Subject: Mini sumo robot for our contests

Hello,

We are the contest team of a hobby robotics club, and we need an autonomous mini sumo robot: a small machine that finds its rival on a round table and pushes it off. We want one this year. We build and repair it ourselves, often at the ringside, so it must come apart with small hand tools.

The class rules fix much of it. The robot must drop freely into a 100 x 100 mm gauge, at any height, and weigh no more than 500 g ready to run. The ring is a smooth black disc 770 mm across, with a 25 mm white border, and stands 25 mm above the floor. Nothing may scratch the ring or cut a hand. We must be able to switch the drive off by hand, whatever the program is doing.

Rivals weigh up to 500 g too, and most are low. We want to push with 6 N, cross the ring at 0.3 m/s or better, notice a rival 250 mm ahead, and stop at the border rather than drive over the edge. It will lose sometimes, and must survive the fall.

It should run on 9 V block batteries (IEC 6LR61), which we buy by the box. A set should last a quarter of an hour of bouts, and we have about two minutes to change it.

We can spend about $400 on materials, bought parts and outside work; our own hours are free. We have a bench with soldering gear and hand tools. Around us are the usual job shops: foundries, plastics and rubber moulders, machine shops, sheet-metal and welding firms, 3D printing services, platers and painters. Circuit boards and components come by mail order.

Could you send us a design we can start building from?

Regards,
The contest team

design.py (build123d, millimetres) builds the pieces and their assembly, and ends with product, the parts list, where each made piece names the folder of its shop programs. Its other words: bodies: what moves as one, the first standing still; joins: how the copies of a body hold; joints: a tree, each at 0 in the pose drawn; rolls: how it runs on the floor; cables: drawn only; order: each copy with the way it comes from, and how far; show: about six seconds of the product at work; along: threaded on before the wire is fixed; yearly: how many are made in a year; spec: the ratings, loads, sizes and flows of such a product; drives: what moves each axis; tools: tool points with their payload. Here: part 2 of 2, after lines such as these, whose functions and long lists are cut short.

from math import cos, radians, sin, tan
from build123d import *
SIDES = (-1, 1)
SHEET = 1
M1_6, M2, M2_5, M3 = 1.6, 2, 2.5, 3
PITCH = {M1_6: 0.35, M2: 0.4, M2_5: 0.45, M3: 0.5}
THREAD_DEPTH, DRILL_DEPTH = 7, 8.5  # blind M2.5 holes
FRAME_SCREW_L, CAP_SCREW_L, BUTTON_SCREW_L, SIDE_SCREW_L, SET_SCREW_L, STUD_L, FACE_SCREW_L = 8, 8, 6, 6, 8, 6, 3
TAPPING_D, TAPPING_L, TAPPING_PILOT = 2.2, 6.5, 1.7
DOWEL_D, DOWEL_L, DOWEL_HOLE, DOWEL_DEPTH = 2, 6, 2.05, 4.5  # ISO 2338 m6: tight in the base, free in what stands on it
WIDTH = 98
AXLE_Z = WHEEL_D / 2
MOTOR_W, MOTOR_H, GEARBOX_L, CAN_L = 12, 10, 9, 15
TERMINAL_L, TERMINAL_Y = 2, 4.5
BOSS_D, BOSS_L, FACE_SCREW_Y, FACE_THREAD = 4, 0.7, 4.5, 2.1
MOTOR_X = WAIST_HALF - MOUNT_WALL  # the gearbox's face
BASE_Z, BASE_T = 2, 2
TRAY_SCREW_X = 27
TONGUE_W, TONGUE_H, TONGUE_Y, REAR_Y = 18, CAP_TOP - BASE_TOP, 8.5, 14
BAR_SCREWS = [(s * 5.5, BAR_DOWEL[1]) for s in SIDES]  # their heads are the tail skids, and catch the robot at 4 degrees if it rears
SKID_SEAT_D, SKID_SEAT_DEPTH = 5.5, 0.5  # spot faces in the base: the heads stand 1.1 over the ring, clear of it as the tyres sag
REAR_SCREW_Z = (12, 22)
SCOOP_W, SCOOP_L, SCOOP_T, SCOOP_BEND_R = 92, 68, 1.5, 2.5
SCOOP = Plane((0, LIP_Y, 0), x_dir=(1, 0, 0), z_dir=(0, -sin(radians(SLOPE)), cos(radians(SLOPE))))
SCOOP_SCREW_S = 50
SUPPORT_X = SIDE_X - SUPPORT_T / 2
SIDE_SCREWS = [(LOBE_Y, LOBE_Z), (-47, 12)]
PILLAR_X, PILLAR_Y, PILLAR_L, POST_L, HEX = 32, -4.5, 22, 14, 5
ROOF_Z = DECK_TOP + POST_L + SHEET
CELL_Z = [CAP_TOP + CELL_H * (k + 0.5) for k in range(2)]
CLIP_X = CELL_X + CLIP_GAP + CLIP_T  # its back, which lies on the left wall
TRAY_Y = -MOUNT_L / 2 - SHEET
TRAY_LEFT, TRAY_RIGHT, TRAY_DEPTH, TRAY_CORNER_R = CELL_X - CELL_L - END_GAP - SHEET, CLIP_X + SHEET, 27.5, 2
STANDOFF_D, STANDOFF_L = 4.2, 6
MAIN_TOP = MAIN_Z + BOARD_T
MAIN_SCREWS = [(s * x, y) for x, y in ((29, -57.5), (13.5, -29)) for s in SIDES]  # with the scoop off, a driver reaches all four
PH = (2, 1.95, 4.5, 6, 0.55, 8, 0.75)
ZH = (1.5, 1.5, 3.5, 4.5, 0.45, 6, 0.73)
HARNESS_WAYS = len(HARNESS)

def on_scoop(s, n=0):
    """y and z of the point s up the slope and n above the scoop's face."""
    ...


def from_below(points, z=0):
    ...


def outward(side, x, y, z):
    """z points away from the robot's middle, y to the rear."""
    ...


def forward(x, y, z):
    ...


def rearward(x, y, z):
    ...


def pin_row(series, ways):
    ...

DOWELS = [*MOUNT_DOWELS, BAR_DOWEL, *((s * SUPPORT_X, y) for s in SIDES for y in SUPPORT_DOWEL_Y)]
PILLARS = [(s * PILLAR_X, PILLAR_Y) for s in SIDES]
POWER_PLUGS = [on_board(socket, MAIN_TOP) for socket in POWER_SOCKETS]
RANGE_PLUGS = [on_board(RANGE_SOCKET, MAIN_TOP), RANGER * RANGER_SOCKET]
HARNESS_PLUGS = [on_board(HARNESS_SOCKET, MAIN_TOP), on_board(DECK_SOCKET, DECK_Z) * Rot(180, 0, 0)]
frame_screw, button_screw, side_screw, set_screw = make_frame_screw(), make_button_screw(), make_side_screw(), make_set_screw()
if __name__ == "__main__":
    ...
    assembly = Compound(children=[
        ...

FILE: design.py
        *[forward(s * TRAY_SCREW_X, TRAY_Y, AXLE_Z) * button_screw for s in SIDES],  # Button screw, thread lock
        *[Location((x, y, MAIN_TOP)) * button_screw for x, y in MAIN_SCREWS],  # Button screw, thread lock
        *[SCOOP.location * Pos(s * SUPPORT_X, SCOOP_SCREW_S) * button_screw for s in SIDES],  # Button screw, thread lock
        *[Location((x, y, ROOF_Z)) * button_screw for x, y in PILLARS],  # Roof screw, thread lock
        *[rearward(0, REAR_Y + SHEET, z) * button_screw for z in REAR_SCREW_Z],  # Button screw, thread lock
        *[place * button_screw for place in from_below(BAR_SCREWS, BASE_Z + SKID_SEAT_DEPTH)],  # Button screw, thread lock
        *[outward(s, WIDTH / 2, *SIDE_SCREWS[0]) * side_screw for s in SIDES],  # Lobe screw, thread lock
        *[outward(s, WIDTH / 2, *SIDE_SCREWS[1]) * side_screw for s in SIDES],  # Side screw, thread lock
    ])


# Leads: the yellow harness lies open in the left flank

AHEAD, BEHIND, LEFT, RIGHT, UP, DOWN = (0, -1, 0), (0, 1, 0), (1, 0, 0), (-1, 0, 0), (0, 0, 1), (0, 0, -1)
CELL_WIRE, MOTOR_WIRE, SIGNAL_WIRE = 1.1, 1, 0.8  # AWG 24, 26 and 28
MOTOR_ARCH, RANGE_ARCH = 4.6, 3.7  # the bends over the plugs
LOOP_R, WIRE_PITCH, LOOP_Y = 3.6, 1.3, 7.5  # each battery's leads make a slack loop in the open left flank
DRIVE_LOOP, LOGIC_LOOP = (33, 47, 30), (30.4, 54.9, 38)  # x of its rise, z of its crown's centre, and z of its run forward
CHANNEL_X = (TRAY_RIGHT + PILLAR_X - HEX / 2) / 2  # the leads pass between wall and pillar, where tape holds them


def wire(d, colour, *points):
    return {"d": d, "finish": f"{colour} plastic", "through": [["chassis", list(at), list(way)] for at, way in points]}


def plug_ends(place, series, ways):
    """Where the wires leave a plug."""
    return [(place * Pos(x, -series[4], series[5])).position for x, _ in pin_row(series, ways)]


def motor_leads():
    leads = []
    for s, place in zip(SIDES, POWER_PLUGS):
        inner, outer = plug_ends(place, PH, 2)[::s]
        x = s * (MOTOR_X - GEARBOX_L - CAN_L - TERMINAL_L)
        for colour, y, end in (("yellow", TERMINAL_Y, inner), ("black", -TERMINAL_Y, outer)):
            leads.append(wire(MOTOR_WIRE, colour, ((x, y, AXLE_Z), (-s, 0, 0)), ((end.X - s * 1.5, y - MOTOR_ARCH, AXLE_Z), AHEAD),
                              ((end.X, TRAY_Y - 5.5, AXLE_Z + 1.8), (0, -1, 0.7)),
                              ((end.X, end.Y + MOTOR_ARCH, end.Z + MOTOR_ARCH), AHEAD), (end, DOWN)))
    return leads


def battery_leads():
    """A battery comes right out with its clip on: that takes 34 mm of lead behind the pillar, and the loops hold 44 and more."""
    leads = []
    for z, (x, crown, run), place in zip(CELL_Z, (DRIVE_LOOP, LOGIC_LOOP), POWER_PLUGS[:1:-1]):
        for k, (colour, end) in enumerate(zip(("red", "black"), plug_ends(place, PH, 2))):
            r, rise, low = LOOP_R + k * WIRE_PITCH, x - CLIP_X, run - k * WIRE_PITCH
            arch = min(low - end.Z, TRAY_Y - end.Y)
            leads.append(wire(CELL_WIRE, colour, ((CLIP_X, LOOP_Y - r, z), LEFT), ((x, LOOP_Y - r, z + rise), UP),
                              *[((x, LOOP_Y - r, crown), UP)] * (crown > z + rise + 1), ((x, LOOP_Y, crown + r), BEHIND), ((x, LOOP_Y + r, crown), DOWN),
                              ((CHANNEL_X, LOOP_Y + r, low + r), DOWN), ((CHANNEL_X, LOOP_Y, low), AHEAD), ((CHANNEL_X, end.Y + arch, low), AHEAD),
                              (end, DOWN)))
    return leads


def range_leads():
    """Pin to pin: 1 is the module's output, 2 ground and 3 five volts."""
    board, module = (plug_ends(place, PH, 3) for place in RANGE_PLUGS)
    return [wire(SIGNAL_WIRE, colour, (a, UP), (a + (-RANGE_ARCH, k, RANGE_ARCH), RIGHT), ((b.X + 7, a.Y + k, a.Z + 2), (-1, 0, -0.3)),
                 ((b.X, b.Y + 2, a.Z - 10), (0, -0.25, -1)), (b, DOWN))
            for k, (colour, a, b) in enumerate(zip(("yellow", "black", "red"), module, board))]


def harness():
    main, deck = (plug_ends(place, ZH, HARNESS_WAYS) for place in HARNESS_PLUGS)
    return [wire(SIGNAL_WIRE, "yellow", (a, DOWN), (b, DOWN)) for a, b in zip(deck, main)]


# Product

def copies(name, first=1, last=2):
    return [f"{name}-{k}" for k in range(first, last + 1)]


def put(names, way, travel):
    return {"put": names, "from": list(way), "travel": travel}


def made(folder, material, finish, **more):
    return {"folder": folder, "material": material, "finish": finish, **more}


def bought(name, finish, material, grams, **more):
    return {"bought": name, "finish": finish, "material": material, "grams": grams, **more}


def thread(male, start, end, size=M2_5, y=0):
    return {"male": male, "d": size, "pitch": PITCH[size], "from": [0, y, start], "to": [0, y, end]}


BLACK_ANODISED = "#242526 anodised aluminium"
# The capacitor is soldered across the motor's terminals, and counts as part of the unit
GEARMOTOR = "N20 brushed DC gear motor 150:1, 6 V, 210 rpm, 0.235 N m and 1.6 A at stall, 3 mm D shaft, with 100 nF suppression capacitor"
POWER_SWITCH = "latching push switch 8.5 x 8.5, right angle, two poles, 30 V 0.1 A, with round cap"
FRAME_SCREW, CAP_SCREW, FACE_SCREW, BUTTON_SCREW, ROOF_SCREW, LOBE_SCREW, SIDE_SCREW, SET_SCREW = (
    f"{kind} screw, thread lock" for kind in ("Frame", "Cap", "Face", "Button", "Roof", "Lobe", "Side", "Set"))
LAMPS = ["Red lamp-1", "Yellow lamp-1", "Green lamp-1"]
MAIN_SOCKETS = [*copies("Power socket", 1, 4), "Range socket-1", "Harness socket-1"]
DECK_PARTS = [*copies("Eye emitter"), *copies("Eye detector"), *LAMPS, "Harness socket-2", "Power switch-1"]

product = {
    "name": "Delta Force mini sumo robot",
    "yearly": 1,  # built by hand for the club's contests
    "pieces": {
        "Base plate": made("base_plate", "brass C260", "black paint"),
        "Motor mount": made("motor_mount", "aluminium 6061-T6", BLACK_ANODISED),
        "Motor cap": made("motor_cap", "aluminium 6061-T6", BLACK_ANODISED),
        "Crossbar": made("crossbar", "aluminium 6061-T6", "#7a6848 anodised aluminium"),
        "Rear plate": made("rear_plate", "aluminium 5052-H32", "black paint"),
        "Battery tray": made("battery_tray", "aluminium 5052-H32", "aluminium"),
        "Scoop support": made("scoop_support", "aluminium 6061-T6", BLACK_ANODISED),
        "Scoop": made("scoop", "structural steel S355", "black paint"),
        "Hood": made("hood", "steel DC01", "black paint"),
        "Left side plate": made("left_side_plate", "aluminium 5052-H32", "black paint"),
        "Right side plate": made("right_side_plate", "aluminium 5052-H32", "black paint"),
        "Cover": made("cover", "aluminium 5052-H32", "black paint"),
        "Battery pad": made("battery_pad", "foam", "black foam"),
        "End pad": made("end_pad", "foam", "black foam"),
        "Eye holder": made("eye_holder", "PA12", "black paint"),
        "Lamp holder": made("lamp_holder", "PA12", "black plastic"),
        "Hub": made("hub", "aluminium 6061-T6", "#58595b anodised aluminium"),
        "Tyre": made("tyre", "silicone", "#5c5c5a rubber"),
        "Main board": made("main_board", "FR4", "green plastic"),
        "Sensor board": made("sensor_board", "FR4", "black plastic"),
        "Edge board": made("edge_board", "FR4", "green plastic"),
        "Gearmotor": bought(GEARMOTOR, "zinc steel", "steel", 9, threads=[thread(False, 0, -FACE_THREAD, M1_6, s * FACE_SCREW_Y) for s in SIDES]),
        "Motor shaft": bought(GEARMOTOR, "steel", "steel", 0.8),
        "Thrust washer": bought("nylon washer 3.2 x 7 x 0.8", "white plastic", "PA6", 0.03),
        "Power switch": bought(POWER_SWITCH, "#c8cac4 plastic", "PA6", 1.3),
        "Power button": bought(POWER_SWITCH, "#2f8a48 plastic", "ABS", 0.2),
        "Battery": bought("9 V alkaline block battery 6LR61, 0.55 Ah", "black paint", "steel", 46),
        "Battery clip": bought("9 V battery snap clip with leads", "black plastic", "PP", 2),
        "Range module": bought("Sharp GP2D12 infrared range sensor, 5 V 35 mA", "black plastic", "ABS", 4),
        "Edge sensor": bought("onsemi QRE1113GR reflective optical sensor", "black plastic", "PC", 0.05),
        "Pin strip": bought("pin strip 1 x 3, 2.54 mm pitch, 3 A", "black plastic", "PBT-GF30", 0.15),
        "Eye emitter": bought("infrared LED 5 mm, TSAL6200, 940 nm, 1.35 V 100 mA", "clear", "acrylic", 0.3),
        "Eye detector": bought("phototransistor 5 mm with daylight filter, SFH 300 FA", "#30303c plastic", "acrylic", 0.3),
        "Red lamp": bought("red LED 3 mm, 20 mA", "#b0484a plastic", "acrylic", 0.15),
        "Yellow lamp": bought("yellow LED 3 mm, 20 mA", "#d8d0a0 plastic", "acrylic", 0.15),
        "Green lamp": bought("green LED 3 mm, 20 mA", "#48705a plastic", "acrylic", 0.15),
        "Power socket": bought("JST B2B-PH-K header, 2 A", "white plastic", "PA6", 0.1),
        "Power plug": bought("JST PHR-2 plug, 2 A", "white plastic", "PA6", 0.1),
        "Range socket": bought("JST B3B-PH-K header, 2 A", "white plastic", "PA6", 0.2),
        "Range plug": bought("JST PHR-3 plug, 2 A", "white plastic", "PA6", 0.2),
        "Harness socket": bought("JST B10B-ZR header, 1 A", "white plastic", "PA6", 0.3),
        "Harness plug": bought("JST ZHR-10 plug, 1 A", "white plastic", "PA6", 0.3),
        "Pillar": bought("hexagon spacer M2.5 x 22, female both ends", "brass", "brass C360", 3.1, threads=[thread(False, 0, PILLAR_L)]),
        "Roof post": bought("hexagon spacer M2.5 x 14, male and female", "nickel", "brass C360", 2.4,
                            threads=[thread(True, 0, -STUD_L), thread(False, POST_L, POST_L - THREAD_DEPTH)]),
        "Board standoff": {"bought": f"STANDOFF M2.5x{STANDOFF_L}"},
        "Stud": {"bought": f"STUD M2.5x{STUD_L}"},
        "Nut": {"bought": "ISO10511 M2.5"},  # nylon insert: liquid thread lock would crack the range module's ears
        FRAME_SCREW: {"bought": f"ISO10642 M2.5x{FRAME_SCREW_L}"},
        CAP_SCREW: {"bought": f"ISO7380 M2.5x{CAP_SCREW_L}"},
        FACE_SCREW: bought(f"countersunk socket screw M1.6 x {FACE_SCREW_L}", "blackened steel", "steel", 0.06, threads=[thread(True, -1, -FACE_SCREW_L, M1_6)]),
        "Holder screw": {"bought": f"TAPPING {TAPPING_D}x{TAPPING_L}"},
        "Dowel": {"bought": f"ISO2338 {DOWEL_D}x{DOWEL_L}"},
        BUTTON_SCREW: {"bought": f"ISO7380 M2.5x{BUTTON_SCREW_L}", "finish": "zinc steel"},  # a nylon patch, which bears being undone often
        ROOF_SCREW: {"bought": f"ISO7380 M2.5x{BUTTON_SCREW_L}", "finish": "blackened steel"},
        LOBE_SCREW: {"bought": f"ISO10642 M2x{SIDE_SCREW_L}", "finish": "zinc steel"},
        SIDE_SCREW: {"bought": f"ISO10642 M2x{SIDE_SCREW_L}", "finish": "blackened steel"},
        SET_SCREW: {"bought": f"ISO4026 M3x{SET_SCREW_L}"},
    },
    "bodies": {
        "chassis": ["Base plate-1"],
        "right wheel": ["Motor shaft-1", "Hub-1", "Tyre-1", f"{SET_SCREW}-1"],
        "left wheel": ["Motor shaft-2", "Hub-2", "Tyre-2", f"{SET_SCREW}-2"],
    },
    "joins": [
        ["Hood-1", "Scoop-1", "solder"],  # soft-soldered along both cheeks and the rear edge, before painting
        ["Battery pad-1", "Cover-1", "glue"],
        ["End pad-1", "Battery tray-1", "glue"],
        *[[f"Eye holder-{k}", name, "glue"] for k in (1, 2) for name in ("Sensor board-1", f"Eye emitter-{k}", f"Eye detector-{k}")],  # epoxy
        *[[name, "Base plate-1", "press"] for name in copies("Dowel", 1, len(DOWELS))],
        *[[f"Tyre-{k}", f"Hub-{k}", "overmould"] for k in (1, 2)],
        # Standoffs and studs are self-clinching: the sheet flows into their undercut
        *[[name, "Base plate-1", "press"] for name in copies("Board standoff", 1, 4)],
        *[[name, "Battery tray-1", "press"] for name in copies("Stud")],
        *[[name, "Main board-1", "solder"] for name in MAIN_SOCKETS + copies("Pin strip")],
        *[[f"{name}-{k}", f"Edge board-{k}", "solder"] for name in ("Edge sensor", "Pin strip") for k in (1, 2)],
        *[[name, "Sensor board-1", "solder"] for name in DECK_PARTS],
        # Plugs hold by their detents and battery clips by their sprung snaps, and all come off by hand
        *[[name.replace("socket", "plug"), name, "press"] for name in MAIN_SOCKETS + ["Harness socket-2"]],
        ["Range plug-2", "Range module-1", "press"],
        *[[f"Battery clip-{k}", f"Battery-{k}", "press"] for k in (1, 2)],
    ],
    "joints": [{"name": name, "type": "hinge", "on": "chassis", "moves": name, "at": [s * MOTOR_X, 0, AXLE_Z], "axis": [1, 0, 0]}
               for s, name in zip(SIDES, ("right wheel", "left wheel"))],
    # Speed is the gearmotor's own at 6 V, and a quarter of its stall torque is lasting: a tyre slips before that, at 0.05 N m.
    #   Peak is what the sagging battery (2 ohm) leaves with both wheels held, 1 A for each.
    "drives": [{"joint": name, "by": [f"Gearmotor-{k}", f"Motor shaft-{k}"], "rated": 0.058, "peak": 0.14, "speed": 1260, "brake": False}
               for k, name in ((1, "right wheel"), (2, "left wheel"))],
    "rolls": {"along": list(AHEAD), "wheels": [["right wheel", "Tyre-1"], ["left wheel", "Tyre-2"]]},
    # The rival is pushed, and only part of its 500 g comes to lie on the scoop
    "tools": [{"on": "Scoop-1", "at": [0, *on_scoop(SCOOP_L / 3)], "payload_kg": 0.5}],
    # Stop: the green power button in the right flank holds the gates of both rails' MOSFETs low, over the harness. Released, or with
    #   the harness off, it cuts the drives and the logic, whatever the controller does.
    # Drive rail: 9 V, 0.65 A at wheel slip and 2 A at stall, from the lower battery over Power plug-4, a 1.5 A fuse, two MOSFETs and a
    #   shunt to a TB6612 bridge (1.2 A lasting, 3.2 A peak a motor). Its PWM holds each gearmotor to 6 V over Power plug-1 and -2, and
    #   ramps up, since the lip lifts at 0.95 g. The controller reads a stall at the shunt and backs off; if it hangs, a resettable
    #   fuse in each motor's lead (holds 0.5 A, trips at 1 A) opens.
    # Logic rail: 9 V from the upper battery over Power plug-3, a 0.5 A fuse and a MOSFET to a regulator for 5 V, 0.15 A. It feeds
    #   the controller, the eyes' amplifier, both edge boards (pin strips), the range module (three leads) and, over the ten-way harness,
    #   the eyes, lamps and start button on the sensor board. There are no brakes or encoders: the bridge shorts the motors, and moves are timed.
    "cables": motor_leads() + battery_leads() + range_leads() + harness(),
    "order": [
        {"put": ["Base plate-1"]},
        put(copies("Board standoff", 1, 4), DOWN, 10),
        put(copies("Dowel", 1, len(DOWELS)), UP, 10),
        *[step for k, way, inward in ((1, RIGHT, LEFT), (2, LEFT, RIGHT)) for step in (
            {"group": f"drive {k}", "steps": [{"put": [f"Motor mount-{k}"]}, put([f"Gearmotor-{k}", f"Motor shaft-{k}"], inward, 25),
                                              put(copies(FACE_SCREW, 2 * k - 1, 2 * k), way, 15)]},
            put([f"@drive {k}"], UP, 25))],
        put(["Crossbar-1"], UP, 25),
        put([*copies(FRAME_SCREW, 1, 4), *copies(BUTTON_SCREW, 11, 12)], DOWN, 12),
        {"group": "cap", "steps": [{"put": ["Motor cap-1"]}, put(copies("Pillar"), UP, 10), put(copies(FRAME_SCREW, 9, 10), DOWN, 12)]},
        put(["@cap"], UP, 20),
        put(copies(CAP_SCREW, 1, 4), UP, 30),
        *[step for k, way in ((1, RIGHT), (2, LEFT)) for step in (
            {"group": f"wheel {k}", "steps": [{"put": [f"Hub-{k}"]}, put([f"Tyre-{k}"], way, 15)]},
            put([f"Thrust washer-{k}"], way, 15), put([f"@wheel {k}"], way, 20))],
        put(copies(SET_SCREW), AHEAD, 20),
        put(copies("Scoop support"), UP, 20),
        put(copies(FRAME_SCREW, 5, 8), DOWN, 12),
        {"group": "tray", "steps": [{"put": ["Battery tray-1"]}, put(copies("Stud"), BEHIND, 35), put(["End pad-1"], LEFT, 10)]},
        put(["@tray"], UP, 60),
        put(copies(BUTTON_SCREW), AHEAD, 10),
        *[{"group": f"edge {k}", "steps": [{"put": [f"Edge board-{k}"]}, put([f"Edge sensor-{k}"], DOWN, 5), put([f"Pin strip-{k}"], UP, 10)]} for k in (1, 2)],
        {"group": "main board", "steps": [{"put": ["Main board-1"]}, put(MAIN_SOCKETS, UP, 10), put(["@edge 1"], DOWN, 10), put(["@edge 2"], DOWN, 10)]},
        put(["@main board"], UP, 60),
        put(copies(BUTTON_SCREW, 3, 6), UP, 15),
        put(["Range module-1"], AHEAD, 15),
        put(copies("Nut"), AHEAD, 15),
        # The battery clips come with Power plug-3 and -4, and hang on their leads until the batteries go in
        put([*copies("Power plug", 1, 4), *copies("Range plug")], UP, 15),
        {"group": "lamps", "steps": [{"put": ["Lamp holder-1"]}, put(LAMPS, SCOOP.z_dir, 25)]},
        {"group": "sensor board", "steps": [{"put": ["Sensor board-1"]}, put(copies("Eye emitter"), UP, 10),
                                            put([*copies("Eye detector"), "Harness socket-2"], DOWN, 10), put(["Power switch-1", "Power button-1"], DOWN, 10),
                                            put(["@lamps"], DOWN, 10), put(copies("Holder screw"), UP, 10), put(copies("Eye holder"), AHEAD, 15)]},
        put(["@sensor board"], UP, 35),
        put(copies("Roof post"), UP, 20),
        put(["Harness plug-1"], UP, 15),
        {"put": ["Harness plug-2"], "path": [[0, 0, -3.2], [15, 0, 0]]},
        put(["Right side plate-1"], RIGHT, 10),
        put(["Left side plate-1"], LEFT, 10),
        put([f"{LOBE_SCREW}-1", f"{SIDE_SCREW}-1"], RIGHT, 10),
        put([f"{LOBE_SCREW}-2", f"{SIDE_SCREW}-2"], LEFT, 10),
        {"group": "scoop", "steps": [{"put": ["Scoop-1"]}, put(["Hood-1"], SCOOP.z_dir, 15)]},
        put(["@scoop"], SCOOP.z_dir, 40),
        put(copies(BUTTON_SCREW, 7, 8), SCOOP.z_dir, 10),
        {"group": "cover", "steps": [{"put": ["Cover-1"]}, put(["Battery pad-1"], DOWN, 30)]},
        put(["@cover"], AHEAD, 40),
        put(copies(ROOF_SCREW), UP, 10),
        *[step for k in (1, 2) for step in (
            {"group": f"battery {k}", "steps": [{"put": [f"Battery-{k}"]}, put([f"Battery clip-{k}"], LEFT, 10)]},
            put([f"@battery {k}"], BEHIND, 35))],
        put(["Rear plate-1"], BEHIND, 10),
        put(copies(BUTTON_SCREW, 9, 10), BEHIND, 10),
    ],
    "show": [
        {"light": True, "seconds": 1},
        {"move": {"roll": 60}, "seconds": 1.5},
        {"move": {"roll": 260}, "seconds": 1},
        {"move": {"roll": 100}, "seconds": 1.5},
        {"move": {"roll": 300}, "seconds": 1},
    ],
    "spec": {
        "size": [WIDTH, 99.2, 65],
        "grams": 495,
        "volts": 9,  # each battery feeds a rail of its own; they share only the ground
        "watts": 7,  # both rails, pushing at wheel slip
        "run_hours": 0.25,  # an estimate, for bouts on one drive battery
        "loads": [{"on": "Scoop-1", "newtons": 6, "way": list(BEHIND), "at": [0, *on_scoop(SCOOP_L / 3)]}],  # the push at wheel slip
    },
}
